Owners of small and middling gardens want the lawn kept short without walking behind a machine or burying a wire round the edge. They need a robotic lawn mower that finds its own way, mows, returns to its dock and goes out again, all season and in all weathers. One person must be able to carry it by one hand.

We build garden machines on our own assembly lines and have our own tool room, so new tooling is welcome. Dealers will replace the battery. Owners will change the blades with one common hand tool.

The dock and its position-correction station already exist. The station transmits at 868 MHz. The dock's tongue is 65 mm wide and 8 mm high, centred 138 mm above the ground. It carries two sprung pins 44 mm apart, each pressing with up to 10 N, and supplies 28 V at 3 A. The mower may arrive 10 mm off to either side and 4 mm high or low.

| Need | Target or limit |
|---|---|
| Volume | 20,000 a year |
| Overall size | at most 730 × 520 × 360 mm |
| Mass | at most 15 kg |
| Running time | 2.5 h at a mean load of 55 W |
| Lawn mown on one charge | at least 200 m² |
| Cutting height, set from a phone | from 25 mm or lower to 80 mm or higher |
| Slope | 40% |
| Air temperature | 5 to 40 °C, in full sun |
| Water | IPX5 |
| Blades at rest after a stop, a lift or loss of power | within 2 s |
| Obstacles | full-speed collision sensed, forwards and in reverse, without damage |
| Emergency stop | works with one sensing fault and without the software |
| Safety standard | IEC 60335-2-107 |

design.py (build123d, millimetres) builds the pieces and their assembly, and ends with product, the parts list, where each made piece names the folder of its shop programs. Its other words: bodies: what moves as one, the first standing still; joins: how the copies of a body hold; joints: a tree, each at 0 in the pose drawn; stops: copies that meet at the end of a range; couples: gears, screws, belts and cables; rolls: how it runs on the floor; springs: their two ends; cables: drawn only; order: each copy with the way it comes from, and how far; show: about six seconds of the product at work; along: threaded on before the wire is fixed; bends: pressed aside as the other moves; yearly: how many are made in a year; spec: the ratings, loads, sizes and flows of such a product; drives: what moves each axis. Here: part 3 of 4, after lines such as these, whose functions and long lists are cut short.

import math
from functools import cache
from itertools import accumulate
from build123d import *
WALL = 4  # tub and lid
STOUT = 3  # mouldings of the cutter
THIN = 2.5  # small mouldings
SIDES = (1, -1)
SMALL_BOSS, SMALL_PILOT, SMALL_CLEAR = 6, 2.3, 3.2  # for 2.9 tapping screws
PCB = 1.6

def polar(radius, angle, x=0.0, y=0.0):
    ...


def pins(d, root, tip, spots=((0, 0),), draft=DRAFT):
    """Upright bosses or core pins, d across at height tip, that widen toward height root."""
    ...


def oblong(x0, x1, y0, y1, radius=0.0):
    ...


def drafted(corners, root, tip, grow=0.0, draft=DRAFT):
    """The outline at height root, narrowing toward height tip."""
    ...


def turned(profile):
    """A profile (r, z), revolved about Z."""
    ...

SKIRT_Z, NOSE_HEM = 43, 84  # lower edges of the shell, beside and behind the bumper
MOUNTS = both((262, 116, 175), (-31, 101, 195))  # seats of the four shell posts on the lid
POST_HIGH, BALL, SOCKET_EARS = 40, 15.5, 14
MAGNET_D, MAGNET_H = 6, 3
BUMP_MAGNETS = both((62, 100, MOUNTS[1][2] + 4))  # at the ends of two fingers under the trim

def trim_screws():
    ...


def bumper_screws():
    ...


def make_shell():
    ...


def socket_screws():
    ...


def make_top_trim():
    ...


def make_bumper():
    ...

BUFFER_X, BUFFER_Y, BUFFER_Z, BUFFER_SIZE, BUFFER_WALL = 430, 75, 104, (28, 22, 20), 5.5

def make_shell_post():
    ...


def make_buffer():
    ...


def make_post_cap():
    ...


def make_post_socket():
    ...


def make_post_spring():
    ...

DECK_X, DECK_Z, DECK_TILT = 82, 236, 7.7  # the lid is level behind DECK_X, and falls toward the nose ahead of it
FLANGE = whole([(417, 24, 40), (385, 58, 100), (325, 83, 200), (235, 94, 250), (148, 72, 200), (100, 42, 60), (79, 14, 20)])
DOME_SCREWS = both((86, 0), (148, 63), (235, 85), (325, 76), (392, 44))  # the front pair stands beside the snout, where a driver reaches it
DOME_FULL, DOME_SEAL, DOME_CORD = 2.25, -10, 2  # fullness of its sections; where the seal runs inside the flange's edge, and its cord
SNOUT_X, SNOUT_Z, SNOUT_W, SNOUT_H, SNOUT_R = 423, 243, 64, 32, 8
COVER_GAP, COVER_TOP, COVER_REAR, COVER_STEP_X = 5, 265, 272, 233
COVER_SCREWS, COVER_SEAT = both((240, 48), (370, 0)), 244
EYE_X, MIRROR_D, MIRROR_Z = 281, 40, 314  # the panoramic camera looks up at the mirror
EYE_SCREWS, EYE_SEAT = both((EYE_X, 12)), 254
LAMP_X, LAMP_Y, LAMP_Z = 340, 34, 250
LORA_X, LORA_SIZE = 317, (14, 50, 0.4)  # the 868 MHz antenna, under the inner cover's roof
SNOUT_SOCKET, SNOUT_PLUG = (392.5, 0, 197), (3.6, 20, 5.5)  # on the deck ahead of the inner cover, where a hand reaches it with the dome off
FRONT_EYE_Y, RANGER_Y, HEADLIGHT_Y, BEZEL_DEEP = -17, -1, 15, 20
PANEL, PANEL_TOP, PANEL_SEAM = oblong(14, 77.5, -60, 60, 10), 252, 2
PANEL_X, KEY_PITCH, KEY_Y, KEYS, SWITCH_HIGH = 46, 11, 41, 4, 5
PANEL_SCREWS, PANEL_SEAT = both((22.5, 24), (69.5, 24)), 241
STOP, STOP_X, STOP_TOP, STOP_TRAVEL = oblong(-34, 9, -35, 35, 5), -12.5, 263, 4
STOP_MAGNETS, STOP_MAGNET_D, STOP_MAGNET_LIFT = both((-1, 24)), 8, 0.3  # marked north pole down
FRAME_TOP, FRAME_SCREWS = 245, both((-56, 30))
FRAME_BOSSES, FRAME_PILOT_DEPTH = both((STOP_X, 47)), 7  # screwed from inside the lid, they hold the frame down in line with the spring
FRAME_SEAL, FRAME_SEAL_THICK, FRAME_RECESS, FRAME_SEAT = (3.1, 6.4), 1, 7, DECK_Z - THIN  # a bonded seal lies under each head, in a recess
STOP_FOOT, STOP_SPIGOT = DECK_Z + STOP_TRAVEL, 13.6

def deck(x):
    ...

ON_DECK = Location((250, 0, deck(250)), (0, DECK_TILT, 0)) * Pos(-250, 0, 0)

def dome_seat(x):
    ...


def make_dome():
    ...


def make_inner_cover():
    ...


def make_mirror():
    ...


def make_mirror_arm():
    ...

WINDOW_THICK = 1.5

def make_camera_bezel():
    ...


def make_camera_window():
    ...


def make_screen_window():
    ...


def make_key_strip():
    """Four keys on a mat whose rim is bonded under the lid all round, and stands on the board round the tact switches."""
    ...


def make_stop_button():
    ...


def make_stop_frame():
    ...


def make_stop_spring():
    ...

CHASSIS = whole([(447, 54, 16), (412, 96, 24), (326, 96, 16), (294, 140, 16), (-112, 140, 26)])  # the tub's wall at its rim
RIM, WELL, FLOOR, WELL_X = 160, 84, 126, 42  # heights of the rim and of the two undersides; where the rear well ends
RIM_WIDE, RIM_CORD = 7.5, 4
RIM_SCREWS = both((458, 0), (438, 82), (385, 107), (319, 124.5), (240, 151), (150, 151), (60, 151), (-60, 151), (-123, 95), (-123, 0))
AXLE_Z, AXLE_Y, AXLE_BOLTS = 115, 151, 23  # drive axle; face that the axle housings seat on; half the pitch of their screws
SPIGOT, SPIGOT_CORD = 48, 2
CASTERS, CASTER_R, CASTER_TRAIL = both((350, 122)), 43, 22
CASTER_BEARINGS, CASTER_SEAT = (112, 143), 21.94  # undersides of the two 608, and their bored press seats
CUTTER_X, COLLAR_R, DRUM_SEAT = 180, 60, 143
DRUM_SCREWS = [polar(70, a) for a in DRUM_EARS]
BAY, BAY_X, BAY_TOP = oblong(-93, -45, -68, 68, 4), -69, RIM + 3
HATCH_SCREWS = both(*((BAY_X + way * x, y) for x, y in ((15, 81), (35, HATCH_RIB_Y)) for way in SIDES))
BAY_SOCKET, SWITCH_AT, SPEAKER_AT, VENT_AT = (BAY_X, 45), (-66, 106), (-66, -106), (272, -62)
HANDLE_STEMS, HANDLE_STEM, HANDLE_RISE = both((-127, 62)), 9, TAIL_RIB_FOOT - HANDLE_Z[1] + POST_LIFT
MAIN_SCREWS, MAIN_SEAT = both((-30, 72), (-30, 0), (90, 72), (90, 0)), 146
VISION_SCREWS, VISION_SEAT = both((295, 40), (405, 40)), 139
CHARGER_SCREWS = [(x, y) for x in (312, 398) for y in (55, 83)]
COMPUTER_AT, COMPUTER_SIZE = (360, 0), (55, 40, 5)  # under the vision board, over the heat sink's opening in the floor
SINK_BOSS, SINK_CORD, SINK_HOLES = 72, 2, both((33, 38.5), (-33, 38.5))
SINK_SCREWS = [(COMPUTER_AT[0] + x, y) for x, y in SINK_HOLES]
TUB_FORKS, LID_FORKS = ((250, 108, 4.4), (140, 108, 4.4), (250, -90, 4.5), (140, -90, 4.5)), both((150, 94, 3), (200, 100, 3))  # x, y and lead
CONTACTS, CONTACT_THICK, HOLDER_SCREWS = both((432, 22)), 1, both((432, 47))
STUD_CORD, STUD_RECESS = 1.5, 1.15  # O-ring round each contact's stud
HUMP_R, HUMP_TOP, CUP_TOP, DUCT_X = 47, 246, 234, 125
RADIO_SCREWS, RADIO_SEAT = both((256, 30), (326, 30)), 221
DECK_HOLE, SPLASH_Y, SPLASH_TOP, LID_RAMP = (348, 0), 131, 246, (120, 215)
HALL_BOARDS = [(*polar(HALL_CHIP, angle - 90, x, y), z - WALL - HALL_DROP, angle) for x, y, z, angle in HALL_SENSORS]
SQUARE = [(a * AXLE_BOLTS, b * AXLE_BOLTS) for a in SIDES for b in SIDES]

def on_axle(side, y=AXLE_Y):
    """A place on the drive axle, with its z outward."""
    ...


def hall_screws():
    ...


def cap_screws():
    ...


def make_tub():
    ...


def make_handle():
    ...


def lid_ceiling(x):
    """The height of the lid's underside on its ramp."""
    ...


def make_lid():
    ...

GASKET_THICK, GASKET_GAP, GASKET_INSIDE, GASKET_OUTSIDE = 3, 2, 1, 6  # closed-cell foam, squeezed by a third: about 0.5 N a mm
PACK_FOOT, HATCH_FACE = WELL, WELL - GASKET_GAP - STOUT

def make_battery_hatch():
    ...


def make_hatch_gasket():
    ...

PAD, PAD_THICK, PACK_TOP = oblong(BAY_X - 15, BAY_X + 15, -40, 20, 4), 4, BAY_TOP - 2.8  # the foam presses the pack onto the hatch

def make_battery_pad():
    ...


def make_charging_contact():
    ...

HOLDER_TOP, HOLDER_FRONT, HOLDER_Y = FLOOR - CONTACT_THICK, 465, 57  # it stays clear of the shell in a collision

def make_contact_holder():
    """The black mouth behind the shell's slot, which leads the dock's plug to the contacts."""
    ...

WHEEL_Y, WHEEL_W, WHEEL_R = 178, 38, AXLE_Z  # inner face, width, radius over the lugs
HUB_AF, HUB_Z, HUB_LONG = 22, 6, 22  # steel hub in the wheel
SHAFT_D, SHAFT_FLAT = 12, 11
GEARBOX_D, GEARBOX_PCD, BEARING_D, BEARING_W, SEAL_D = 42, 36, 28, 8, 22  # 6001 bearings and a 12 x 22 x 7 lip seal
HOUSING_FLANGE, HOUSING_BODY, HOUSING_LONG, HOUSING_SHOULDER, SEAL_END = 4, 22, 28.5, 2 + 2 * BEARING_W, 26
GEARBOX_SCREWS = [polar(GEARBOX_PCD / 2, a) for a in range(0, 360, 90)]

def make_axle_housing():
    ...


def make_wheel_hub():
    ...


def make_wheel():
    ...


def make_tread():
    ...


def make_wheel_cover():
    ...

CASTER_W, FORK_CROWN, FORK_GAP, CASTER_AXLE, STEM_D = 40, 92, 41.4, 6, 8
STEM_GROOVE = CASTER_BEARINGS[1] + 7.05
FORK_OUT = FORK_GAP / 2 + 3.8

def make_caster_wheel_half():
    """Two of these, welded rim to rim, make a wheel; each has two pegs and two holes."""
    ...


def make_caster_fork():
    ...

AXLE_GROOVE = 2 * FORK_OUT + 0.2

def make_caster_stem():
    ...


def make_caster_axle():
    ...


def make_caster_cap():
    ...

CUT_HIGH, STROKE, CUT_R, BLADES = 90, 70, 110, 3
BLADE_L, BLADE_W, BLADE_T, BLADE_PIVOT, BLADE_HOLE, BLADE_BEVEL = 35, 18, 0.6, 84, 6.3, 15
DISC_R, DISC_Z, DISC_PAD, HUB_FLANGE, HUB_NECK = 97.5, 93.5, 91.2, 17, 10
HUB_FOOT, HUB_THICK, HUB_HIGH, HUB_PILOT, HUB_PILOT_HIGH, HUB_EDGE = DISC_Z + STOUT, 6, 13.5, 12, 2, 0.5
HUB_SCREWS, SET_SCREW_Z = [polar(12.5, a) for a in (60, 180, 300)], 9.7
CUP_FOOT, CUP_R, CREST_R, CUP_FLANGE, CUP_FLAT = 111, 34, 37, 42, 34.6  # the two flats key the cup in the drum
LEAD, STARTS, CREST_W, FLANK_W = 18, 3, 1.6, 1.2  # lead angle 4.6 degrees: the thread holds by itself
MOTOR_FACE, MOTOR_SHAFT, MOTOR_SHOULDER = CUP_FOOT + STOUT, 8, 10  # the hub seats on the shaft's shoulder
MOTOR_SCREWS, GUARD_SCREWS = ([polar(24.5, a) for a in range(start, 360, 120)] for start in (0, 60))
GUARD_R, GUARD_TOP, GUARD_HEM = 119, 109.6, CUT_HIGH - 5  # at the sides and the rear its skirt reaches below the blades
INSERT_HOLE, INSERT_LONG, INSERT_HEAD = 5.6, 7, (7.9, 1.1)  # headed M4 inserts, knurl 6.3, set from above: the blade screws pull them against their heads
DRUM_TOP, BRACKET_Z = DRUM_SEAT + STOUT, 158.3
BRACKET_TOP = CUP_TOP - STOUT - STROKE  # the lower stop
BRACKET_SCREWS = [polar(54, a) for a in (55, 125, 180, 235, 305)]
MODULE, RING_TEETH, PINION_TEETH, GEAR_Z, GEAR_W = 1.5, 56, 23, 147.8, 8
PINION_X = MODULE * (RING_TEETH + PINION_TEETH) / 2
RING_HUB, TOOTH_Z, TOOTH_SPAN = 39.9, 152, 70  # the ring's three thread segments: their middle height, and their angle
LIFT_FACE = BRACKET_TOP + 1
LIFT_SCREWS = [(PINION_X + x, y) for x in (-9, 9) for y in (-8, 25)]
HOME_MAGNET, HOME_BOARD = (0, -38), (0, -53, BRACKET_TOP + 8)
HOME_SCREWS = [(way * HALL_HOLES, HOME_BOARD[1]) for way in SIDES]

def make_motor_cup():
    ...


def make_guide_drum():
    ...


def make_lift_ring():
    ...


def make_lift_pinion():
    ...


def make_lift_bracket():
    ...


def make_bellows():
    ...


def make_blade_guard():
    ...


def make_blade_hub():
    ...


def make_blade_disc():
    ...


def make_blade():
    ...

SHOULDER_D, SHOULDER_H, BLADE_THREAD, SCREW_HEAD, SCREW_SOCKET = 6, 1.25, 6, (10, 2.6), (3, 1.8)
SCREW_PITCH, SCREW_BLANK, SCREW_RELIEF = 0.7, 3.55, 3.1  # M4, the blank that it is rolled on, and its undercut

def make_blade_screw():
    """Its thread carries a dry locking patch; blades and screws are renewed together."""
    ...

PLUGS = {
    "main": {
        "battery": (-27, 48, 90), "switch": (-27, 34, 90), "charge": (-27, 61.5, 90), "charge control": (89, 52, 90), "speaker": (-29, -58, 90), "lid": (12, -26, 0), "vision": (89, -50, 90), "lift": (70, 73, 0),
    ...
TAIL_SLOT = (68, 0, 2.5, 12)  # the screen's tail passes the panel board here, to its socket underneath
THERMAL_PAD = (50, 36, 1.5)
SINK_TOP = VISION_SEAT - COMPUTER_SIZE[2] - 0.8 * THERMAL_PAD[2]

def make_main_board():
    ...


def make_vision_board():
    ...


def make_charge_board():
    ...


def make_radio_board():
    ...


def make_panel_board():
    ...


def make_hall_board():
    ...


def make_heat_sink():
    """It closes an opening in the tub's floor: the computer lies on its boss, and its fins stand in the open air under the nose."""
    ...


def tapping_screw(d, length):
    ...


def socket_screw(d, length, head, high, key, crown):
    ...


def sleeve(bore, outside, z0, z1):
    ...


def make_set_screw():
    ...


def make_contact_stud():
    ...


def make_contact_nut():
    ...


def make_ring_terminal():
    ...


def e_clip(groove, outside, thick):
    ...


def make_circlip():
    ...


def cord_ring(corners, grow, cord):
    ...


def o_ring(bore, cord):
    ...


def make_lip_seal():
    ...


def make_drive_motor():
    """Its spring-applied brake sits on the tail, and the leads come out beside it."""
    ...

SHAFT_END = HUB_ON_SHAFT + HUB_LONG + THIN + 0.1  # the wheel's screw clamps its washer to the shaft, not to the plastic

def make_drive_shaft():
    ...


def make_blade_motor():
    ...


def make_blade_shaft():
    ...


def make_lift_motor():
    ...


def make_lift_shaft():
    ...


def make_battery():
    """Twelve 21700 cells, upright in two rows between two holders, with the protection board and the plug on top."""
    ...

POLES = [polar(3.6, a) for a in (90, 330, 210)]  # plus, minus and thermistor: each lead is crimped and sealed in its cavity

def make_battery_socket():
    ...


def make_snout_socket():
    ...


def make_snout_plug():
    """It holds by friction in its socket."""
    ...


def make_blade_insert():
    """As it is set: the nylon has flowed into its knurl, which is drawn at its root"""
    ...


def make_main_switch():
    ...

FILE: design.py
def make_speaker():
    with BuildPart() as speaker:
        add(turned([(0, 1.2), (8, 2), (17.4, 0.8), (17.4, 0), (20, 0), (20, 1.5), (16.3, 3), (8.5, 3), (8.5, 5.5), (0, 5.5)]))
    return speaker.part


def make_vent():
    with BuildPart() as vent:
        add(turned([(0, -5), (7.5, -5), (8.5, -4), (8.5, 0), (5.95, 0), (5.95, WALL), (6.5, WALL + 0.05), (5.5, 7), (3.5, 7), (3.5, -2), (0, -2)]))
    return vent.part


def module(x, y, z):
    with BuildPart() as part:
        Box(x, y, z, align=(Align.CENTER, Align.CENTER, Align.MIN))
    return part.part


def make_antenna():
    with BuildPart() as antenna:
        Cylinder(30, 1, align=(Align.CENTER, Align.CENTER, Align.MIN))
        add([drafted(oblong(-s, s, -s, s, 3), 1, z, draft=0) for s, z in ((19, 6), (14, 10))])
    return antenna.part


def make_top_camera():
    with BuildPart() as camera:
        add(drafted(oblong(-11, 11, -16, 16, 2), -PCB, 0, draft=0))
        add(turned([(0, 0), (7, 0), (7, 13), (6, 13), (6, 17), (7, 17), (7, 22), (5, 22), (0, 20.5)]))
        with Locations(*((x - EYE_X, y) for x, y in EYE_SCREWS)):
            Hole(SMALL_CLEAR / 2)
    return camera.part


def make_front_camera():
    with BuildPart() as camera:
        add(turned([(0, -15), (7, -15), (7, 0), (5, 0), (4, -0.8), (2.6, -0.8), (0, 0.4)]))
        add(drafted(oblong(-9, 9, -8, 8, 1), -15, -15 - PCB, draft=0))
    return camera.part


def make_headlight():
    with BuildPart() as lamp:
        add(turned([(0, -13), (7, -13), (7, 0), (5, 0), (3.5, 1), (0, 1.5)]))
    return lamp.part


def make_range_sensor():
    with BuildPart() as sensor:
        add(module(15, 6.6, 5).translate((0, 0, -5)))
        add(pins(3.4, 0, 1, [(-2.3, 0), (2.3, 0)], 0))
    return sensor.part


def make_side_lamp():
    with BuildPart() as lamp:
        add(module(12, 13, 3))
        with Locations((0, 0, 3)):
            with GridLocations(5.5, 6, 2, 2):
                Sphere(2.2)
    return lamp.part


# ---------------------------------------------------------------- the product

FLIP = (180, 0, 0)
CUTTER = Pos(CUTTER_X, 0, 0)
TERMINAL_Z = FLOOR + WALL + 2.9  # each ring terminal lies between two nuts, so no plastic is in the joint that carries the current
NOSE = Location((SNOUT_X - WINDOW_THICK, 0, SNOUT_Z), (0, 90, 0))
LIFT = CUTTER * Location((PINION_X, 0, LIFT_FACE), (0, 0, -90)) * Rot(*FLIP)


def down(spots, z=0.0, on=Location()):
    """Screws whose heads bear on a top face."""
    return [on * Pos(x, y, z + sum(rest)) for x, y, *rest in spots]


def up(spots, z=0.0, on=Location()):
    """Screws driven from below."""
    return [place * Rot(*FLIP) for place in down(spots, z, on)]


def axles(z, turn=(0, 0, 0)):
    return [on_axle(side) * Location((0, 0, z), turn) for side in SIDES]


def caster_axles(y, turn=-90):
    return [Location((x - CASTER_TRAIL, cy + y, CASTER_R), (turn, 0, 0)) for x, cy in CASTERS]


def blades(z):
    return [CUTTER * Rot(Z=k * 360 / BLADES) * Pos(BLADE_PIVOT, 0, z) for k in range(BLADES)]


if __name__ == "__main__":
    wheel_z = WHEEL_Y - AXLE_Y
    small_screw, case_screw, trim_screw = tapping_screw(2.9, 9.5), tapping_screw(3.9, 16), tapping_screw(3.9, 13)
    m4x8, m4x12, m3x8 = (socket_screw(*size) for size in ((4, 8, 7.6, 2.2, 2.5, 1.3), (4, 12, 7.6, 2.2, 2.5, 1.3), (3, 8, 5.7, 1.65, 2, 1)))
    magnet, hall_board, half = sleeve(0, MAGNET_D, 0, MAGNET_H), make_hall_board(), make_caster_wheel_half()
    assembly = Compound(children=[
        Location() * make_tub(),  # Tub-1
        Location() * make_lid(),  # Lid-1
        Pos(Z=RIM - 1.5) * cord_ring(CHASSIS, 2.65, RIM_CORD),  # Rim seal-1
        *(place * case_screw for place in down(RIM_SCREWS, RIM + WALL)),  # Rim screw
        Location() * make_handle(),  # Handle-1
        *(place * sleeve(4.3, 12, 0, 1) for place in down(HANDLE_STEMS, RIM)),  # Handle washer
        *(place * trim_screw for place in down(HANDLE_STEMS, RIM + 1)),  # Handle screw
        *(Pos(BUFFER_X, side * BUFFER_Y, BUFFER_Z) * make_buffer() for side in SIDES),  # Buffer
        Location() * make_shell(),  # Shell-1
        Location() * make_top_trim(),  # Top trim-1
        *(place * magnet for place in down(BUMP_MAGNETS)),  # Bump magnet
        Location() * make_bumper(),  # Bumper-1
        *(place * trim_screw for place in up(trim_screws(), -THIN)),  # Trim screw
        *(place * small_screw for place in up(bumper_screws(), NOSE_HEM)),  # Bumper screw
        *(place * make_post_socket() for place in down(MOUNTS, POST_HIGH)),  # Post socket
        *(place * small_screw for place in up(socket_screws(), -THIN)),  # Socket screw
        *(place * make_shell_post() for place in down(MOUNTS)),  # Shell post
        *(place * magnet for place in down(MOUNTS)),  # Post magnet
        *(place * make_post_spring() for place in down(MOUNTS, 3)),  # Post spring
        *(place * make_post_cap() for place in down(MOUNTS)),  # Post cap
        *(place * small_screw for place in down(cap_screws(), THIN)),  # Cap screw
        *(Location((x, y, z - PCB), angle) * hall_board for x, y, z, angle in HALL_BOARDS),  # Hall board
        *(place * small_screw for place in up(hall_screws(), -PCB)),  # Hall screw
        Location() * make_dome(),  # Dome-1
        ON_DECK * Pos(Z=-0.75) * cord_ring(FLANGE, DOME_SEAL, DOME_CORD),  # Dome seal-1
        *(Pos(x, y, dome_seat(x)) * tapping_screw(2.9, 13) for x, y in DOME_SCREWS),  # Dome screw
        Location() * make_inner_cover(),  # Inner cover-1
        *(place * small_screw for place in up(COVER_SCREWS, COVER_SEAT - THIN)),  # Cover screw
        Pos(EYE_X, 0, MIRROR_Z) * make_mirror(),  # Mirror-1
        Location() * make_mirror_arm(),  # Mirror arm-1
        Pos(EYE_X, 0, EYE_SEAT) * make_top_camera(),  # Top camera-1
        *(place * small_screw for place in up(EYE_SCREWS, EYE_SEAT - PCB)),  # Camera screw
        *(Location((LAMP_X, side * LAMP_Y, LAMP_Z), (-90 * side, 0, 0)) * make_side_lamp() for side in SIDES),  # Side lamp
        NOSE * make_camera_bezel(),  # Camera bezel-1
        NOSE * make_camera_window(),  # Camera window-1
        NOSE * Pos(0, FRONT_EYE_Y, -2) * make_front_camera(),  # Front camera-1
        NOSE * Pos(0, RANGER_Y, -2) * make_range_sensor(),  # Range sensor-1
        NOSE * Pos(0, HEADLIGHT_Y, -2) * make_headlight(),  # Headlight-1
        Pos(*SNOUT_SOCKET) * make_snout_socket(),  # Snout socket-1
        Pos(*SNOUT_SOCKET) * make_snout_plug(),  # Snout plug-1
        Pos(CUTTER_X + 8, 0, HUMP_TOP) * make_antenna(),  # Antenna-1
        Pos(LORA_X, 0, COVER_TOP - THIN - LORA_SIZE[2]) * module(*LORA_SIZE),  # LoRa antenna-1
        Pos(Z=RADIO_SEAT) * make_radio_board(),  # Radio board-1
        *(place * small_screw for place in down(RADIO_SCREWS, RADIO_SEAT + PCB)),  # Radio screw
        Location() * make_screen_window(),  # Screen window-1
        Pos(PANEL_X, 0, PANEL_TOP - WALL - 2.6) * module(36, 58, 2.6),  # Screen-1
        *(Pos(0, side * KEY_Y) * make_key_strip() for side in SIDES),  # Key strip
        Pos(Z=PANEL_SEAT - PCB) * make_panel_board(),  # Panel board-1
        *(place * small_screw for place in up(PANEL_SCREWS, PANEL_SEAT - PCB)),  # Panel screw
        Location() * make_stop_button(),  # Stop button-1
        *(place * sleeve(0, STOP_MAGNET_D, 0, MAGNET_H) for place in down(STOP_MAGNETS, STOP_FOOT + STOP_MAGNET_LIFT)),  # Stop magnet
        Pos(STOP_X, 0, DECK_Z) * make_stop_spring(),  # Stop spring-1
        Location() * make_stop_frame(),  # Stop frame-1
        *(place * small_screw for place in down(FRAME_SCREWS, DECK_Z + THIN) + up(FRAME_BOSSES, FRAME_SEAT - FRAME_SEAL_THICK)),  # Frame screw
        *(place * sleeve(*FRAME_SEAL, 0, FRAME_SEAL_THICK) for place in up(FRAME_BOSSES, FRAME_SEAT)),  # Frame seal
        Pos(BAY_X, 0, PACK_FOOT) * make_battery(),  # Battery-1
        Pos(*BAY_SOCKET, BAY_TOP) * make_battery_socket(),  # Battery socket-1
        Pos(Z=BAY_TOP - PAD_THICK) * make_battery_pad(),  # Battery pad-1
        Location() * make_battery_hatch(),  # Battery hatch-1
        Pos(Z=WELL - GASKET_GAP) * make_hatch_gasket(),  # Hatch gasket-1
        *(place * case_screw for place in up(HATCH_SCREWS, HATCH_FACE)),  # Hatch screw
        Pos(*SWITCH_AT, WELL) * make_main_switch(),  # Main switch-1
        Pos(*SPEAKER_AT, WELL + WALL) * make_speaker(),  # Speaker-1
        Pos(*VENT_AT, FLOOR) * make_vent(),  # Vent-1
        *(place * make_charging_contact() for place in down(CONTACTS, FLOOR)),  # Charging contact
        *(place * make_contact_stud() for place in down(CONTACTS, HOLDER_TOP)),  # Contact stud
        *(place * o_ring(4, STUD_CORD) for place in down(CONTACTS, FLOOR + STUD_RECESS / 2)),  # Stud O-ring
        *(place * sleeve(3.2, 7, 0, 0.5) for place in down(CONTACTS, FLOOR + WALL)),  # Contact washer
        *(place * make_contact_nut() for z in (-2.4, 0.7) for place in down(CONTACTS, TERMINAL_Z + z)),  # Contact nut
        *(Location((x, y, TERMINAL_Z), math.copysign(60, -y)) * make_ring_terminal() for x, y in CONTACTS),  # Ring terminal
        Location() * make_contact_holder(),  # Contact holder-1
        *(place * small_screw for place in up(HOLDER_SCREWS, HOLDER_TOP - THIN)),  # Holder screw
        Pos(Z=VISION_SEAT) * make_charge_board(),  # Charge board-1
        *(place * small_screw for place in down(CHARGER_SCREWS, VISION_SEAT + PCB)),  # Charge board screw
        Pos(Z=MAIN_SEAT) * make_main_board(),  # Main board-1
        *(place * small_screw for place in down(MAIN_SCREWS, MAIN_SEAT + PCB)),  # Main board screw
        Pos(Z=VISION_SEAT) * make_vision_board(),  # Vision board-1
        *(place * small_screw for place in down(VISION_SCREWS, VISION_SEAT + PCB)),  # Vision board screw
        Pos(*COMPUTER_AT, VISION_SEAT - COMPUTER_SIZE[2]) * module(*COMPUTER_SIZE),  # Vision computer-1
        Pos(*COMPUTER_AT, SINK_TOP) * module(*THERMAL_PAD),  # Thermal pad-1
        Pos(*COMPUTER_AT, FLOOR) * make_heat_sink(),  # Heat sink-1
        Pos(*COMPUTER_AT, FLOOR + 1.4) * o_ring(SINK_BOSS, SINK_CORD),  # Sink O-ring-1
        *(place * small_screw for place in up(SINK_SCREWS, FLOOR - STOUT)),  # Sink screw
        *(place * make_axle_housing() for place in axles(0)),  # Axle housing
        *(place * o_ring(SPIGOT, SPIGOT_CORD) for place in axles(-0.78)),  # Axle O-ring
        *(place * case_screw for axle in axles(0) for place in down(SQUARE, HOUSING_FLANGE, axle)),  # Axle screw
        *(place * make_drive_motor() for place in axles(0)),  # Drive motor
        *(place * make_drive_shaft() for place in axles(0)),  # Drive shaft
        *(place * sleeve(4.1, 7, 0, 1) for axle in axles(0) for place in down(GEARBOX_SCREWS, HOUSING_BODY - 0.5, axle)),  # Bonded seal
        *(place * socket_screw(4, 30, 7, 4, 3, 0.2) for axle in axles(0) for place in down(GEARBOX_SCREWS, HOUSING_BODY + 0.5, axle)),  # Gearbox screw
        *(place * sleeve(17.2, BEARING_D, 0, BEARING_W) for z in (2, 2 + BEARING_W) for place in axles(z)),  # Axle bearing outer
        *(place * sleeve(SHAFT_D, 17.1, 0, BEARING_W) for z in (2, 2 + BEARING_W) for place in axles(z)),  # Axle bearing inner
        *(place * make_lip_seal() for place in axles(SEAL_END, FLIP)),  # Lip seal
        *(place * make_wheel_hub() for place in axles(wheel_z + HUB_Z)),  # Wheel hub
        *(place * make_wheel() for place in axles(wheel_z)),  # Wheel
        *(place * make_tread() for place in axles(wheel_z)),  # Tread
        *(place * sleeve(6.4, 18, 0, 1.6) for place in axles(SHAFT_END)),  # Wheel washer
        *(place * socket_screw(6, 12, 10.5, 3.3, 4, 2) for place in axles(SHAFT_END + 1.6)),  # Wheel screw
        *(place * make_wheel_cover() for place in axles(wheel_z)),  # Wheel cover
        *(place * sleeve(12.6, 22, 0, 7) for z in CASTER_BEARINGS for place in down(CASTERS, z)),  # Caster bearing outer
        *(place * sleeve(STEM_D, 12.5, 0, 7) for z in CASTER_BEARINGS for place in down(CASTERS, z)),  # Caster bearing inner
        *(place * make_caster_stem() for place in down(CASTERS)),  # Caster stem
        *(place * make_circlip() for place in down(CASTERS, STEM_GROOVE + 0.02)),  # Stem clip
        *(place * make_caster_cap() for place in down(CASTERS, RIM)),  # Caster cap
        *(place * make_caster_fork() for place in down(CASTERS)),  # Caster fork
        *(place * half for turn in (-90, 90) for place in caster_axles(0, turn)),  # Caster wheel half
        *(place * make_caster_axle() for place in caster_axles(-FORK_OUT - 0.1)),  # Caster axle
        *(place * e_clip(5, 11, 0.7) for place in caster_axles(AXLE_GROOVE - FORK_OUT - 0.08)),  # Axle clip
        CUTTER * make_guide_drum(),  # Guide drum-1
        *(place * case_screw for place in down(DRUM_SCREWS, DRUM_TOP, CUTTER)),  # Drum screw
        CUTTER * make_lift_ring(),  # Lift ring-1
        CUTTER * make_lift_bracket(),  # Lift bracket-1
        *(place * small_screw for place in down(BRACKET_SCREWS, BRACKET_TOP, CUTTER)),  # Bracket screw
        LIFT * make_lift_motor(),  # Lift motor-1
        CUTTER * Location((PINION_X, 0, LIFT_FACE), FLIP) * make_lift_shaft(),  # Lift shaft-1
        *(place * m3x8 for place in up(LIFT_SCREWS, BRACKET_Z, CUTTER)),  # Lift motor screw
        CUTTER * Pos(PINION_X, 0, GEAR_Z) * make_lift_pinion(),  # Lift pinion-1
        CUTTER * Pos(*HOME_BOARD) * hall_board,  # Hall board-9
        *(place * small_screw for place in down(HOME_SCREWS, HOME_BOARD[2] + PCB, CUTTER)),  # Home screw
        CUTTER * make_motor_cup(),  # Motor cup-1
        CUTTER * Pos(*HOME_MAGNET, CUP_TOP - 1.6) * magnet,  # Home magnet-1
        CUTTER * make_bellows(),  # Bellows-1
        CUTTER * Pos(Z=MOTOR_FACE + 1) * o_ring(57, 2),  # Motor O-ring-1
        CUTTER * Pos(Z=MOTOR_FACE) * make_blade_motor(),  # Blade motor-1
        CUTTER * Pos(Z=MOTOR_FACE) * make_blade_shaft(),  # Blade shaft-1
        *(place * m4x8 for place in up(MOTOR_SCREWS, CUP_FOOT, CUTTER)),  # Blade motor screw
        CUTTER * make_blade_guard(),  # Blade guard-1
        *(place * m4x12 for place in up(GUARD_SCREWS, GUARD_TOP - THIN, CUTTER)),  # Guard screw
        CUTTER * Pos(Z=HUB_FOOT) * make_blade_hub(),  # Blade hub-1
        CUTTER * Location((MOTOR_SHAFT / 2 + 5.5, 0, HUB_FOOT + SET_SCREW_Z), (0, 90, 0)) * make_set_screw(),  # Set screw-1
        CUTTER * make_blade_disc(),  # Blade disc-1
        *(place * m4x8 for place in up(HUB_SCREWS, DISC_Z, CUTTER)),  # Disc screw
        *(place * make_blade_insert() for place in blades(DISC_PAD)),  # Blade insert
        *(place * make_blade() for place in blades(CUT_HIGH)),  # Blade
        *(place * make_blade_screw() for place in blades(DISC_PAD - SHOULDER_H)),  # Blade screw
    ])


def made(name, material, finish, **more):
    return {name: {"folder": name.lower().replace(" ", "_"), "material": material, "finish": finish, **more}}


def bought(what, *names, **more):
    return {name: {"bought": what, **more} for name in names}


def copies(name, *numbers):
    """Name-1 to Name-n, or the numbers given if there are several."""
    return [f"{name}-{k}" for k in (numbers if len(numbers) > 1 else range(1, numbers[0] + 1))]


def tapped(d, pitch, spots, z0, z1):
    return [{"male": False, "d": d, "pitch": pitch, "from": [x, y, z0], "to": [x, y, z1]} for x, y in spots]


WHITE, LIGHT, GREY, BLACK, DARK = "#e6e4e6 plastic", "#b4b0b2 plastic", "#85848a plastic", "#17171a plastic", "#38383c plastic"
DRIVE = "brushless planetary gear motor 42 mm, 24 V, 40 W, 120:1, 40 rpm, 5 N m, Hall sensors, spring-applied brake 0.06 N m, 18 V 5 W"
SPINDLE = "brushless motor 57 mm, 24 V, 84 W, 4000 rpm, 0.2 N m, sealed face, two 6000 bearings, shaft 10 stepped to 8, Hall sensors, torque constant within 10%"
LIFTER = "worm gear motor 24 V 30 rpm, 0.5 N m, 46 x 32, shaft 6 mm, encoder"
AXLE_BEARING, CASTER_BEARING = "sealed ball bearing 6001-2RS, 12 x 28 x 8", "sealed ball bearing 608-2RS, 8 x 22 x 7"
RING_STEEL = {"material": "bearing steel 100Cr6", "finish": "steel"}
A2 = {"finish": "stainless steel"}  # fasteners that get wet
PIECES = {
    **made("Shell", "ASA", WHITE), **made("Top trim", "ASA", LIGHT), **made("Bumper", "ASA", GREY),
    **made("Post socket", "acetal (POM)", WHITE), **made("Shell post", "rubber EPDM", "black rubber"), **made("Post cap", "acetal (POM)", BLACK),
    **made("Post spring", "stainless steel 304", "stainless steel"), **made("Stop spring", "stainless steel 304", "stainless steel"),
    **made("Tub", "PC-ABS", DARK), **made("Lid", "PC-ABS", DARK), **made("Battery hatch", "PC-ABS", DARK), **made("Hatch gasket", "foam", "black foam"),
    **made("Battery pad", "foam", "black foam"), **made("Handle", "PC-ABS", DARK), **made("Buffer", "rubber EPDM", "black rubber"),
    **made("Dome", "PC", "clear"), **made("Inner cover", "PC-ABS", BLACK), **made("Mirror", "ABS", "chrome"), **made("Mirror arm", "PC-ABS", BLACK),
    **made("Camera bezel", "PC", BLACK), **made("Camera window", "PC", "clear"), **made("Screen window", "PC", "clear"), **made("Key strip", "rubber EPDM", "black rubber"),
    **made("Stop button", "ASA", "#e02428 plastic"), **made("Stop frame", "ASA", DARK), **made("Charging contact", "phosphor bronze", "nickel"), **made("Contact holder", "PC-ABS", BLACK),
    **made("Axle housing", "aluminium A380", "aluminium"), **made("Wheel hub", "sintered stainless steel", "stainless steel"),
    **made("Wheel", "PP", BLACK), **made("Tread", "TPE", "black rubber"), **made("Wheel cover", "ASA", "#232327 plastic"),
    **made("Caster fork", "PA6-GF30", BLACK), **made("Caster wheel half", "PA6", BLACK), **made("Caster cap", "rubber EPDM", "black rubber"),
    **made("Caster stem", "stainless steel 304", "stainless steel"), **made("Caster axle", "stainless steel 304", "stainless steel"),
    **made("Guide drum", "acetal (POM)", BLACK), **made("Lift ring", "acetal (POM)", WHITE), **made("Lift pinion", "sintered steel", "steel"), **made("Lift bracket", "PA6-GF30", BLACK),
    **made("Motor cup", "PA6-GF30", DARK), **made("Bellows", "rubber EPDM", "black rubber"), **made("Blade guard", "PP", BLACK), **made("Blade disc", "PA6-GF30", DARK),
    **made("Blade hub", "aluminium 6061-T6", "aluminium", threads=[*tapped(4, 0.7, HUB_SCREWS, 0, HUB_THICK), {"male": False, "d": 4, "pitch": 0.7, "from": [HUB_NECK, 0, SET_SCREW_Z], "to": [MOTOR_SHAFT / 2, 0, SET_SCREW_Z]}]),
    **made("Blade", "stainless steel 420", "stainless steel"),
    **made("Blade screw", "stainless steel 304", "stainless steel", threads=[{"male": True, "d": 4, "pitch": 0.7, "from": [0, 0, SHOULDER_H + SCREW_PITCH], "to": [0, 0, SHOULDER_H + BLADE_THREAD]}]),
    **made("Main board", "FR4", "green"), **made("Vision board", "FR4", "green"), **made("Radio board", "FR4", "green"), **made("Panel board", "FR4", "green"), **made("Hall board", "FR4", "green"),
    **made("Charge board", "FR4", "green"), **made("Heat sink", "aluminium A380", "aluminium"),
    **bought("TAPPING 3.9x16", "Rim screw", "Hatch screw", "Axle screw", **A2), **bought("TAPPING 3.9x16", "Drum screw"), **bought("TAPPING 3.9x13", "Trim screw", "Handle screw", **A2),
    **bought("TAPPING 2.9x13", "Dome screw", finish="blackened stainless steel"), **bought("TAPPING 2.9x9.5", "Bumper screw", "Socket screw", "Cap screw", "Cover screw", "Frame screw", "Holder screw", "Sink screw", **A2),
    **bought("TAPPING 2.9x9.5", "Hall screw", "Camera screw", "Radio screw", "Panel screw", "Main board screw", "Vision board screw", "Charge board screw", "Bracket screw", "Home screw"),
    # the machine screws of wheels, gearboxes and cutter come with a locking patch on their thread
    **bought("ISO7380 M4x8", "Blade motor screw", "Disc screw", **A2), **bought("ISO7380 M4x12", "Guard screw", **A2), **bought("ISO7380 M3x8", "Lift motor screw"),
    **bought("ISO7380 M6x12", "Wheel screw", **A2), **bought("ISO4762 M4x30", "Gearbox screw", **A2), **bought("ISO4026 M4x6", "Set screw", **A2),

    **bought("STUD M3x12", "Contact stud", **A2), **bought("ISO7089 M3", "Contact washer"), **bought("ISO4032 M3", "Contact nut"),
    **bought("DIN6799 5", "Axle clip", **A2), **bought("MAGNET 6x3", "Post magnet", "Bump magnet", "Home magnet"), **bought("MAGNET 8x3", "Stop magnet"),
    **bought("headed heat-set insert M4 x 8.1, knurl 6.3 for a 5.6 hole", "Blade insert", material="brass", finish="brass", grams=1.2, threads=tapped(4, 0.7, [(0, 0)], 0, INSERT_LONG + INSERT_HEAD[1])),
    **bought("ORING 48x2", "Axle O-ring"), **bought("ORING 57x2", "Motor O-ring"), **bought("ORING 72x2", "Sink O-ring"), **bought("ORING 4x1.5", "Stud O-ring"),
    **bought("large washer ISO7093 M6, 18 x 1.6", "Wheel washer", material="stainless steel 304", grams=2.8, **A2),
    **bought("large washer ISO7093 M4, 12 x 1", "Handle washer", material="stainless steel 304", grams=0.8, **A2),
    **bought("bonded seal M4, 4.1 x 7 x 1, nitrile", "Bonded seal", material="stainless steel 304", grams=0.15, **A2),
    **bought("bonded seal 3.1 x 6.4 x 1, EPDM", "Frame seal", material="stainless steel 304", grams=0.15, **A2),
    **bought(AXLE_BEARING, "Axle bearing outer", **RING_STEEL, grams=15), **bought(AXLE_BEARING, "Axle bearing inner", **RING_STEEL, grams=7),
    **bought(CASTER_BEARING, "Caster bearing outer", **RING_STEEL, grams=8.5), **bought(CASTER_BEARING, "Caster bearing inner", **RING_STEEL, grams=3.5),
    **bought("shaft circlip DIN 471 8 x 0.8, groove 7.6 x 0.9", "Stem clip", material="spring steel", finish="blackened spring steel", grams=0.24, flexible=True),
    **bought("rotary shaft seal 12 x 22 x 7, type AS, nbr", "Lip seal", material="rubber", finish="black rubber", grams=4),
    **bought("silicone O-ring, 4 mm cord, 495 bore, 40 Shore A", "Rim seal", material="silicone", finish="white rubber", grams=24),
    **bought("silicone O-ring, 2 mm cord, 241 bore", "Dome seal", material="silicone", finish="black rubber", grams=3),
    **bought("ring terminal M3, 1 mm2", "Ring terminal", material="copper", finish="tin", grams=0.6),
    **bought(DRIVE, "Drive motor", material="steel", finish="zinc steel", grams=1020, threads=tapped(4, 0.7, GEARBOX_SCREWS, 0, -11)),
    **bought(DRIVE, "Drive shaft", material="stainless steel 420", finish="steel", grams=65, threads=tapped(6, 1, [(0, 0)], SHAFT_END, SHAFT_END - 16)),
    **bought(SPINDLE, "Blade motor", material="aluminium", finish="aluminium", grams=580, threads=tapped(4, 0.7, MOTOR_SCREWS + GUARD_SCREWS, 0, 8)),
    **bought(SPINDLE, "Blade shaft", material="stainless steel 420", finish="steel", grams=27),
    **bought(LIFTER, "Lift motor", material="zinc alloy", finish="zinc alloy", grams=155, threads=tapped(3, 0.5, [(-y, PINION_X - x) for x, y in LIFT_SCREWS], 0, -5)),
    **bought(LIFTER, "Lift shaft", material="steel", finish="steel", grams=9),
    **bought("lithium-ion battery pack 21.6 V 10 Ah, 6S2P 21700, with protection board, thermistor, 15 A fuse and keyed plug", "Battery", material="PC-ABS", finish="#58b8a0 plastic", grams=1020),
    **bought("sealed snap-in battery socket, keyed, D-hole 16, 3 poles, 15 A", "Battery socket", material="PA6", finish=BLACK, grams=7),
    **bought("snap-in panel socket, 2 mm pitch, 10 poles, keyed", "Snout socket", material="PA6", finish=BLACK, grams=1.5),
    **bought("crimp plug, 2 mm pitch, 10 poles, keyed", "Snout plug", material="PA6", finish=BLACK, grams=1),
    **bought("sealed main switch, hole 20, on-off, 16 A 28 V, IP65", "Main switch", material="PA6", finish=BLACK, grams=8),
    **bought("waterproof loudspeaker 40 x 5.5, 8 ohm, 1 W", "Speaker", material="zinc steel", finish="zinc steel", grams=11),
    **bought("snap-in membrane vent, hole 12", "Vent", material="PA6", finish=BLACK, grams=2),
    **bought("vision computer module 55 x 40, 5 V 6 W", "Vision computer", material="FR4", finish="#1c4a34 plastic", grams=25),
    **bought("thermal gap pad 50 x 36 x 1.5, 3 W/mK", "Thermal pad", material="silicone", finish="grey rubber", grams=8),
    **bought("self-adhesive 868 MHz flexible antenna 50 x 14, with U.FL lead", "LoRa antenna", material="polyimide", finish=BLACK, grams=1),
    **bought("dual-band GNSS patch antenna on a 60 mm ground plane", "Antenna", material="ceramic", finish="#c8b898 plastic", grams=75),
    **bought("camera module, M12 x 0.5 lens, 5 V 0.5 W", "Top camera", material="PC", finish=BLACK, grams=12),
    **bought("wide-angle camera module, M12 x 0.5 lens, 5 V 0.5 W", "Front camera", material="PC", finish="#4a5058 plastic", grams=8),
    **bought("time-of-flight sensor module, 3.3 V 0.3 W", "Range sensor", material="PC", finish=DARK, grams=2),
    **bought("LED headlight module, 5 V 1 W", "Headlight", material="PC", finish="#707078 plastic", grams=4),
    **bought("LED signal lamp module, 5 V 0.4 W", "Side lamp", material="PC", finish="#a0a0a8 plastic", grams=2),
    **bought("TFT display 2.2 inch, 3.3 V 0.2 W", "Screen", material="glass", finish="#55555c plastic", grams=12),
}


def named(*kinds):
    """Copies, from names that end in their count: "Rim screw 18"."""
    return [copy for kind in kinds for copy in copies(kind.rsplit(" ", 1)[0], int(kind.rsplit(" ", 1)[1]))]


def of(k, *names):
    return [f"{name}-{k}" for name in names]


def pairs(a, b, count, how):
    return [[f"{a}-{k}", f"{b}-{k}", how] for k in range(1, count + 1)]


def hinge(name, moves, at, axis=(0, 0, 1), on="chassis", **more):
    return {"name": name, "type": "hinge", "on": on, "moves": moves, "at": list(at), "axis": list(axis), **more}


def slide(name, moves, at, travel, axis=(0, 0, 1), on="chassis", **more):
    return {**hinge(name, moves, at, axis, on, **more), "type": "slide", "range": travel}


ABOVE, BELOW, FRONT, LEFT = (0, 0, 1), (0, 0, -1), (1, 0, 0), (0, 1, 0)


def put(what, way=ABOVE, travel=40, **more):
    return {"put": named(*what.split(", ")) if isinstance(what, str) else what, "from": list(way), "travel": travel, **more}


def group(name, first, *steps, way=ABOVE, travel=40):
    """What is built aside, and then put in as one."""
    return [{"group": name, "steps": [{"put": first}, *steps]}, put([f"@{name}"], way, travel)]


def caster_steps(k):
    """No press force passes through a bearing's balls."""
    lower, upper = (of(n, "Caster bearing outer", "Caster bearing inner") for n in (k, k + 2))
    return [
        *group(f"stem {k}", of(k, "Caster stem"), put(lower, travel=50), way=BELOW, travel=70),  # onto the stem by its inner ring, then into the tower by its outer ring
        put(upper), put(of(k, "Stem clip")),  # the ram bears on both rings, the anvil on the stem's collar and the tower's foot
        put(of(k, "Caster fork"), BELOW),  # the ram goes between its legs, the anvil through the open tower onto the stem's tip
        *group(f"caster wheel {k}", of(k, "Caster wheel half"), put(of(k + 2, "Caster wheel half"), (0, -1, 0), 20), way=BELOW, travel=70),
        put(of(k, "Caster axle"), (0, -1, 0), 70), put(of(k, "Axle clip"), (-1, 0, 0), 20), put(of(k, "Caster cap")),
    ]


def drive_steps(k, side):
    out, back, four = (0, side, 0), (0, -side, 0), range(4 * k - 3, 4 * k + 1)
    return [
        *group(f"drive {k}", of(k, "Axle housing"), put(of(k, "Lip seal"), back), put(of(k + 2, "Axle bearing outer", "Axle bearing inner"), back), put(of(k, "Axle bearing outer", "Axle bearing inner"), back),
               put(of(k, "Drive motor", "Drive shaft"), back, 80), put(copies("Bonded seal", *four), out), put(copies("Gearbox screw", *four), out),
               put(of(k, "Axle O-ring"), back, 160), way=out, travel=160),
        put(copies("Axle screw", *four), out),
    ]


def wheel_steps(k, side):
    out = (0, side, 0)
    return [
        *group(f"wheel {k}", of(k, "Wheel"), put(of(k, "Tread"), out, 50),
               put(of(k, "Wheel hub"), (0, -side, 0)), way=out, travel=50),
        put(of(k, "Wheel washer"), out), put(of(k, "Wheel screw"), out), put(of(k, "Wheel cover"), out),
    ]


CUTTER_STEPS = group(
    "cutter", ["Motor cup-1"], put("Motor O-ring 1", travel=130), put("Blade motor 1, Blade shaft 1", travel=150), put("Blade motor screw 3", BELOW), put("Home magnet 1"),
    *group("lift drive", ["Lift bracket-1"], put("Lift motor 1, Lift shaft 1"), put("Lift motor screw 4", BELOW), put(["Hall board-9"]), put("Home screw 2"), way=BELOW, travel=100),
    put("Lift ring 1", BELOW, 4 * LEAD, lead=LEAD, at=[CUTTER_X, 0, TOOTH_Z]), put("Lift pinion 1", BELOW), put("Guide drum 1", BELOW, 70), put("Bracket screw 5"),
    put("Blade hub 1", BELOW), put("Set screw 1", FRONT), travel=90,
)
LID_STEPS = group(
    "lid", ["Lid-1"], put("Screen window 1"), put("Screen 1", BELOW, 100), put("Key strip 2", BELOW, 100), put("Panel board 1", BELOW, 100), put("Panel screw 4", BELOW, 100),
    put("Hall board 8", BELOW, 80), put("Hall screw 16", BELOW, 80),
    put("Stop spring 1"), *group("stop", ["Stop button-1"], put("Stop magnet 2", BELOW), travel=50), put("Stop frame 1"), put("Frame screw 2"),
    put("Frame seal 2", BELOW, 100), put(copies("Frame screw", 3, 4), BELOW, 100),
    put("Snout socket 1"), put("Antenna 1"), put("Radio board 1"), put("Radio screw 4"),
    *group("top camera", ["Inner cover-1"], put("Top camera 1", BELOW, 70), put("Camera screw 2", BELOW, 70), put("LoRa antenna 1", BELOW, 70), put(["Side lamp-1"], LEFT), put(["Side lamp-2"], (0, -1, 0)), put("Mirror arm 1"), put("Mirror 1", FRONT, 60), travel=80),
    put("Cover screw 3", BELOW, 100), put("Dome seal 1", travel=130),
    *(step for k in range(1, 5) for step in group(f"post {k}", of(k, "Shell post"), put(of(k, "Post magnet"), BELOW))),
    put("Post spring 4", travel=60), put("Post cap 4", travel=60), put("Cap screw 8"), travel=110,
)
ORDER = [
    {"put": ["Tub-1"]}, put("Bellows 1", travel=60), *CUTTER_STEPS, put("Drum screw 4"), *drive_steps(1, 1), *drive_steps(2, -1), *caster_steps(1), *caster_steps(2),
    put("Main switch 1, Vent 1", BELOW), put("Battery socket 1, Battery pad 1", BELOW, 100), put("Speaker 1", travel=90),
    *(step for k in (1, 2) for step in group(f"contact {k}", of(k, "Charging contact"), put(of(k, "Contact stud"), BELOW), put(of(k, "Stud O-ring")), way=BELOW)),
    put("Contact washer 2"), put("Contact nut 2"), put("Ring terminal 2"), put(copies("Contact nut", 3, 4)), put("Contact holder 1", BELOW), put("Holder screw 2", BELOW),
    put("Charge board 1"), put("Charge board screw 4"), put("Main board 1"), put("Main board screw 6"),
    *group("heat sink", ["Heat sink-1"], put("Sink O-ring 1"), put("Thermal pad 1"), way=BELOW), put("Sink screw 4", BELOW),
    *group("vision", ["Vision board-1"], put("Vision computer 1", BELOW)), put("Vision board screw 4"),
    put("Handle 1", BELOW, 80), put("Handle washer 2"), put("Handle screw 2"), put("Buffer 2", FRONT),
    put("Rim seal 1", travel=90), *LID_STEPS, put("Rim screw 18"),
    put("Battery 1", BELOW, 90), *group("hatch", ["Battery hatch-1"], put("Hatch gasket 1"), way=BELOW), put("Hatch screw 8", BELOW),
    *wheel_steps(1, 1), *wheel_steps(2, -1), put("Blade guard 1", BELOW), put("Guard screw 3", BELOW),
    *group("disc", ["Blade disc-1"], put("Blade insert 3"), put("Blade 3", BELOW), put("Blade screw 3", BELOW), way=BELOW), put("Disc screw 3", BELOW),
    *group("shell", ["Shell-1"], put("Top trim 1", travel=90), put("Bump magnet 2", BELOW), put("Trim screw 13", BELOW), put("Post socket 4", BELOW), put("Socket screw 8", BELOW), {"put": ["Bumper-1"], "path": [[0, 0, 30], [220, 0, 0]]}, put("Bumper screw 6", BELOW), travel=300),
    put("Snout plug 1"), *group("dome", ["Dome-1"], *group("front camera", ["Camera bezel-1"], put("Front camera 1, Range sensor 1, Headlight 1", (-1, 0, 0)), way=FRONT), put("Camera window 1", FRONT), travel=130),
    put("Dome screw 9", travel=130),  # the dome goes in through the trim, since its snout overhangs it
]
BOARD_TOP = {"main": MAIN_SEAT + PCB, "vision": VISION_SEAT + PCB, "charge": VISION_SEAT + PCB, "radio": RADIO_SEAT + PCB}


def plug(board, name, dx=0.0, dy=0.0, rise=22):
    """The last two points of a lead: above its socket, and in it."""
    x, y, _ = PLUGS[board][name]
    return [(x + dx, y + dy, BOARD_TOP[board] + rise), (x + dx, y + dy, BOARD_TOP[board] + 1)]


def hanging(name, drop=22):
    """The same for a socket under the panel board."""
    x, y, _ = PLUGS["panel"][name]
    return [(x, y, PANEL_SEAT - PCB - drop), (x, y, PANEL_SEAT - PCB - 1)]


def sided(side, *points):
    return [(x, side * y, z) for x, y, z in points]


def hall_lead(x, y, z, angle, aside=0):
    """A lead's first points, out of its socket; under a post it turns aside, inward of the cap's screw boss."""
    spots = [polar(r, angle - 90, x, y) for r in (5, 10, 17)]
    return [(px, py - math.copysign(aside, y) * share, z + 1.5) for (px, py), share in zip(spots, (0, 0.15, 1))]


def cable(d, *points, finish="black rubber", moving=0):
    """A lead through these points; the first so many ride with the cutter."""
    spots = [Vector(p) for p in points]
    ways = [(b - a).normalized() for a, b in zip(spots, spots[1:])]
    ways = [ways[0], ways[0], *((a + b).normalized() for a, b in zip(ways[1:-2], ways[2:-1])), ways[-1], ways[-1]][: len(spots)]
    return {"d": d, "finish": finish, "through": [["cutter" if k < moving else "chassis", [round(v, 1) for v in p], [round(v, 2) for v in way]] for k, (p, way) in enumerate(zip(spots, ways))]}


def drive_leads(side, name):
    return [
        cable(4, *sided(side, (15.5, 33, 111), (19, 24, 112), (32, 24, 120), (30, 50, 132), (26, 82, 139), (22, 94, 156), (22, 84, 175)), *plug("main", f"{name} motor", rise=18)),
        cable(3, *sided(side, (8, 33, 129), (11, 22, 130), (30, 18, 131), (38, 50, 138), (42, 80, 139), (44, 90, 152), (44, 83, 168)), *plug("main", f"{name} sensors", rise=14)),
    ]


def blade_lead(d, y, name):
    x = CUTTER_X
    return cable(d, (x - 12, y, MOTOR_FACE + 58), (x - 12, y, 215), (x - 22, y, 236), (x - 35, y, 239), (x - 46, y, 235), (x - 60, y, 198), (x - 76, 3 * y, 188), *plug("main", name), moving=5)


def lid_hall_leads(side, front, rear, stop, bump):
    """The leads of one side's four Hall boards, by their numbers; they stay in the lid."""
    forks = [(x, y, lid_ceiling(x) - 8) for x, y, _ in LID_FORKS[1::-1]]
    ways = {
        front: (9, [(222, 103, 164.5), *forks, (110, 80, 182), (76, 56, 194)]), rear: (9, [(2, 74, 184), (24, 55, 193)]),
        stop: (0, [(3, 54, 220), (16, 56, 208)]), bump: (0, [(25, 92, 186), (28, 74, 184), (44, 56, 195)]),
    }
    return [cable(3, *hall_lead(*HALL_BOARDS[k - 1], aside), *sided(side, *way), *hanging(f"hall {k}", 18)) for k, (aside, way) in ways.items()]


def along_wall(forks, dy, z):
    """Through two forks on the tub's floor, from the nose rearward."""
    (x0, y, _), (x1, _, _) = forks
    return [(x, y + dy, z) for x in (x0 + 18, x0, x1, x1 - 18)]


def coiled(x, y, radius, angles, z0, z1):
    """Slack, laid in a round that sinks from z0 to z1."""
    return [(*polar(radius, a, x, y), z0 + (z1 - z0) * k / (len(angles) - 1)) for k, a in enumerate(angles)]


def snout_lead(d, start, y, pole):
    """From a part in the snout, in a loop under the inner cover's roof, to the plug: the dome can be lifted 130 and unplugged."""
    x, _, z = SNOUT_SOCKET
    top = z + 5 + SNOUT_PLUG[2]
    loop = [(388, y * 0.85, 243), (362, y, 251), (330, y, 253), (319, y, 243), (330, y, 233), (362, y, 232), (384, (y + pole) / 2, 228)]
    return cable(d, start, *loop, (x, pole, top + 9), (x, pole, top))


def pack_lead(pole):
    x, y = (a + b for a, b in zip(BAY_SOCKET, POLES[pole]))
    return [(x, y, BAY_TOP + 6), (x, y, BAY_TOP + 10)]


def through_deck(x, y):
    x, y = DECK_HOLE[0] + x, DECK_HOLE[1] + y
    return [(x, y, deck(x) + 6), (x, y, deck(x) - 8)]


RED = "red rubber"
SWITCH_X, SWITCH_Y = SWITCH_AT
SLOT_X, SCREEN_FOOT = TAIL_SLOT[0], PANEL_TOP - WALL - 2.6
# Rails:
#   pack, 21.6 V (25.2 V full), 15 A fuse in the pack: pack > socket > main board > main switch > 10 A fuse > all loads, 1.5 mm2 leads; about 2.7 A mowing, 9 A peak
#   dock, 28 V 3 A: nose contacts > studs > 1 mm2 leads > 5 A fuse and charger on the charge board > 5 A fuse > the pack's side of the main switch, so that off is off in the dock too
#     the charger gives 3 A, then 25.2 V, and ends at 0.3 A; it charges only while the pack's thermistor reads 0 to 45 C, and the controller can hold it off
#   5 V 3 A from the main board's step-down converter: relays, motor sensors, vision board, radio board, cameras, lamps and speaker
#   3.3 V from regulators on the main, vision and radio boards: controller, Hall boards, panel, screen, receivers and range sensor
# Drives and inputs:
#   wheel motors and blade motor: one three-phase driver each on the main board (8 A peak), a phase cable and a Hall cable each; wheels and blade have separate enables
#   wheel brakes: whenever the wheels' enable or the supply drops, a relay for each motor shorts its windings and a spring closes its brake
#     two thin cores in the phase cable feed the brake: 18 V opens it, then 9 V holds it off, 2.5 W for both
#   blade brake: a relay puts two resistors across the motor whenever the blade's enable or the supply drops
#     they are chosen for the weakest winding, whose disc should stop within 1.9 s, and rated for the current of the strongest
#   lift motor: H bridge on the main board, limited to 0.5 A, one six-core cable for motor and encoder; its worm and the cup's thread hold it; Hall board 9 gives its home
#   stop button: two magnets over Hall boards 5 and 6; either channel pressed, unplugged or without its magnet, or the watchdog, clears a latch that takes both enables
#     without the controller, which sets it again only after a key has been pressed
#   shell lifted, by itself or by the handle: the posts' magnets over Hall boards 1 to 4; bumped: the trim's magnets over Hall boards 7 and 8; both to the controller's analogue inputs
#   Hall boards 1 to 8, keys and screen: panel board, and from there by one loom; cameras, range sensor and headlight: vision board; antennas and signal lamps: radio board
#   the four leads from lid to tub let the lid be lifted 150, or stood beside the tub, and unplugged
CABLES = [
    cable(2.8, *pack_lead(0), (-60, 48, 183), (-40, 45, 181), *plug("main", "battery", dy=-4), finish=RED),
    cable(2.8, *pack_lead(1), (-58, 43, 180), (-42, 49, 177), *plug("main", "battery", rise=20)),
    cable(1.4, *pack_lead(2), (-66, 46, 186), (-42, 52, 186), *plug("main", "battery", dy=4), finish="white rubber"),  # thermistor
    *(cable(2.8, (SWITCH_X, SWITCH_Y + way * 3.5, WELL + 22), (SWITCH_X, SWITCH_Y + way * 3.5, 140), (-50 + 3 * way, 88, 176), (-28 + 3 * way, 66, 189), (-22 + 3 * way, 44, 188), *plug("main", "switch", dy=-2 * way, rise=26), finish=RED) for way in SIDES),
    cable(2.2, (425.5, 33.3, TERMINAL_Z + 2), (421, 41, 141), (411, 66, 158), *plug("charge", "dock", dy=2, rise=16), finish=RED),
    cable(2.2, (425.5, -33.3, TERMINAL_Z + 2), (421, -41, 141), (421, -30, 157), (421, 30, 157), (406, 58, 165), *plug("charge", "dock", dy=-2, rise=17)),
    *(cable(2.2, *plug("charge", "main", dy=-2 * way, rise=16)[::-1], (304 + 2 * way, 78, 163 + 2 * way), (288, 100 + 2 * way, 150), *along_wall(TUB_FORKS[:2], 1.1 * way, 143), (10, 108 + 1.5 * way, 147), (-16, 96 + 2 * way, 158), (-26, 76 + 2 * way, 174),
            *plug("main", "charge", dy=2 * way, rise=20), finish=finish) for way, finish in ((-1, RED), (1, "black rubber"))),
    cable(3, *plug("charge", "control", rise=14)[::-1], (316, 88, 164), (290, 106, 156), *along_wall(TUB_FORKS[:2], 0, 147), (106, 90, 156), (94, 64, 170), *plug("main", "charge control", rise=14)),
    *drive_leads(1, "left"), *drive_leads(-1, "right"), blade_lead(4, 2.6, "blade motor"), blade_lead(3, -2.6, "blade sensors"),
    cable(3.5, (CUTTER_X + PINION_X, 70.5, LIFT_FACE + 12.5), (CUTTER_X + PINION_X, 77, LIFT_FACE + 10), (225, 90, 160), (150, 88, 160), (95, 84, 175), *plug("main", "lift", rise=18)),
    *lid_hall_leads(1, 1, 2, 5, 7), *lid_hall_leads(-1, 3, 4, 6, 8),
    cable(3, *hall_lead(CUTTER_X, HOME_BOARD[1], HOME_BOARD[2] + PCB, 0), (165, -72, 171), (122, -56, 180), (99, -38, 182), *plug("main", "hall 9")),
    cable(2.2, (*SPEAKER_AT, WELL + WALL + 5.5), (*SPEAKER_AT, 130), (-52, -84, 168), (-36, -64, 176), *plug("main", "speaker", rise=18)),
    cable(6, *hanging("main", 16)[::-1], *coiled(-4, 0, 42, range(30, 280, 50), 204, 194), *plug("main", "lid", rise=24), finish="grey rubber"),  # twenty cores in a sleeve
    # the screen's flat tail, with its supply, return and data cores, as one lead
    cable(0.3, (62, 0, SCREEN_FOOT), (65, 0, SCREEN_FOOT - 0.8), (SLOT_X, 0, 242), (SLOT_X, 0, 238), (71, 0, 228), (68, 0, 224), (65.5, 0, 228), (65, 0, 236), (63, 0, 238.4), (PLUGS["panel"]["screen"][0], 0, 238.4), finish="orange rubber"),
    cable(4.5, *plug("vision", "main", rise=12)[::-1], (296, -32, 166), (292, -66, 157), *along_wall(TUB_FORKS[2:], 0, 146), (104, -72, 168), *plug("main", "vision", rise=16)),
    cable(3.5, *plug("radio", "vision", rise=10)[::-1], (336, 0, 236), *through_deck(-4, -2), *coiled(356, 0, 30, range(230, 470, 58), 176, 164), (312, 22, 168), *plug("vision", "radio", rise=16)),
    cable(3, (EYE_X + 8, 0, EYE_SEAT - PCB), (EYE_X + 12, 2, 245), (335, 6, 244), *through_deck(2, 4), *coiled(330, 0, 32, range(60, 370, 60), 183, 180), (360, 28, 172), *plug("vision", "top camera", rise=16)),
    cable(4.5, (*SNOUT_SOCKET[:2], SNOUT_SOCKET[2] - 8), (*SNOUT_SOCKET[:2], 178), (396, 20, 160), *coiled(352, 6, 42, range(50, 210, 52), 157, 156), (336, -40, 166), *plug("vision", "snout", rise=14)),
    snout_lead(3, (SNOUT_X - 20.1, FRONT_EYE_Y, SNOUT_Z - 2), -20, -6), snout_lead(2.2, (SNOUT_X - 8.5, RANGER_Y, SNOUT_Z), -12, 0), snout_lead(2.2, (SNOUT_X - 16.5, HEADLIGHT_Y, SNOUT_Z), 18, 6),
    cable(1.4, (CUTTER_X + 27, 0, HUMP_TOP + 2), (222, 0, HUMP_TOP + 3.5), (240, 0, 244), *plug("radio", "antenna", rise=8)),
    cable(1.2, (LORA_X - 3, -23, COVER_TOP - THIN - LORA_SIZE[2]), (LORA_X - 6, -27, 257), (296, -36, 252), (280, -34, 242), (288, -30, 236), *plug("radio", "lora", rise=8)),
    *(cable(2, (LAMP_X - 6, side * (LAMP_Y + 1.5), LAMP_Z), (LAMP_X - 14, side * LAMP_Y, LAMP_Z - 1), *plug("radio", f"{name} lamp", rise=14)) for side, name in zip(SIDES, ("left", "right"))),
]
HANDS = list(enumerate(("left", "right"), 1))
SPINDLE_AT = (CUTTER_X, 0, CUT_HIGH)
product = {
    "name": "Robotic lawn mower",
    "yearly": 20000,
    "pieces": PIECES,
    "bodies": {
        "chassis": ["Tub-1"],
        "posts": named("Shell post 4", "Post magnet 4"),
        "shell": named("Shell 1", "Top trim 1", "Bump magnet 2", "Bumper 1", "Trim screw 13", "Bumper screw 6", "Post socket 4", "Socket screw 8"),
        "stop button": named("Stop button 1", "Stop magnet 2"),
        "handle": named("Handle 1", "Handle washer 2", "Handle screw 2"),
        **{f"{hand} wheel": of(k, "Drive shaft", "Wheel hub", "Wheel", "Tread", "Wheel washer", "Wheel screw", "Wheel cover") + copies("Axle bearing inner", k, k + 2) for k, hand in HANDS},
        **{f"{hand} fork": of(k, "Caster fork", "Caster stem", "Stem clip", "Caster axle", "Axle clip") + copies("Caster bearing inner", k, k + 2) for k, hand in HANDS},
        **{f"{hand} caster": copies("Caster wheel half", k, k + 2) for k, hand in HANDS},
        "cutter": named("Motor cup 1", "Home magnet 1", "Motor O-ring 1", "Blade motor 1", "Blade motor screw 3", "Blade guard 1", "Guard screw 3"),
        "lift ring": ["Lift ring-1"],
        "lift pinion": ["Lift pinion-1", "Lift shaft-1"],
        "disc": named("Blade shaft 1", "Blade hub 1", "Set screw 1", "Blade disc 1", "Disc screw 3", "Blade insert 3", "Blade screw 3"),
        **{f"blade {k}": [f"Blade-{k}"] for k in range(1, BLADES + 1)},
    },
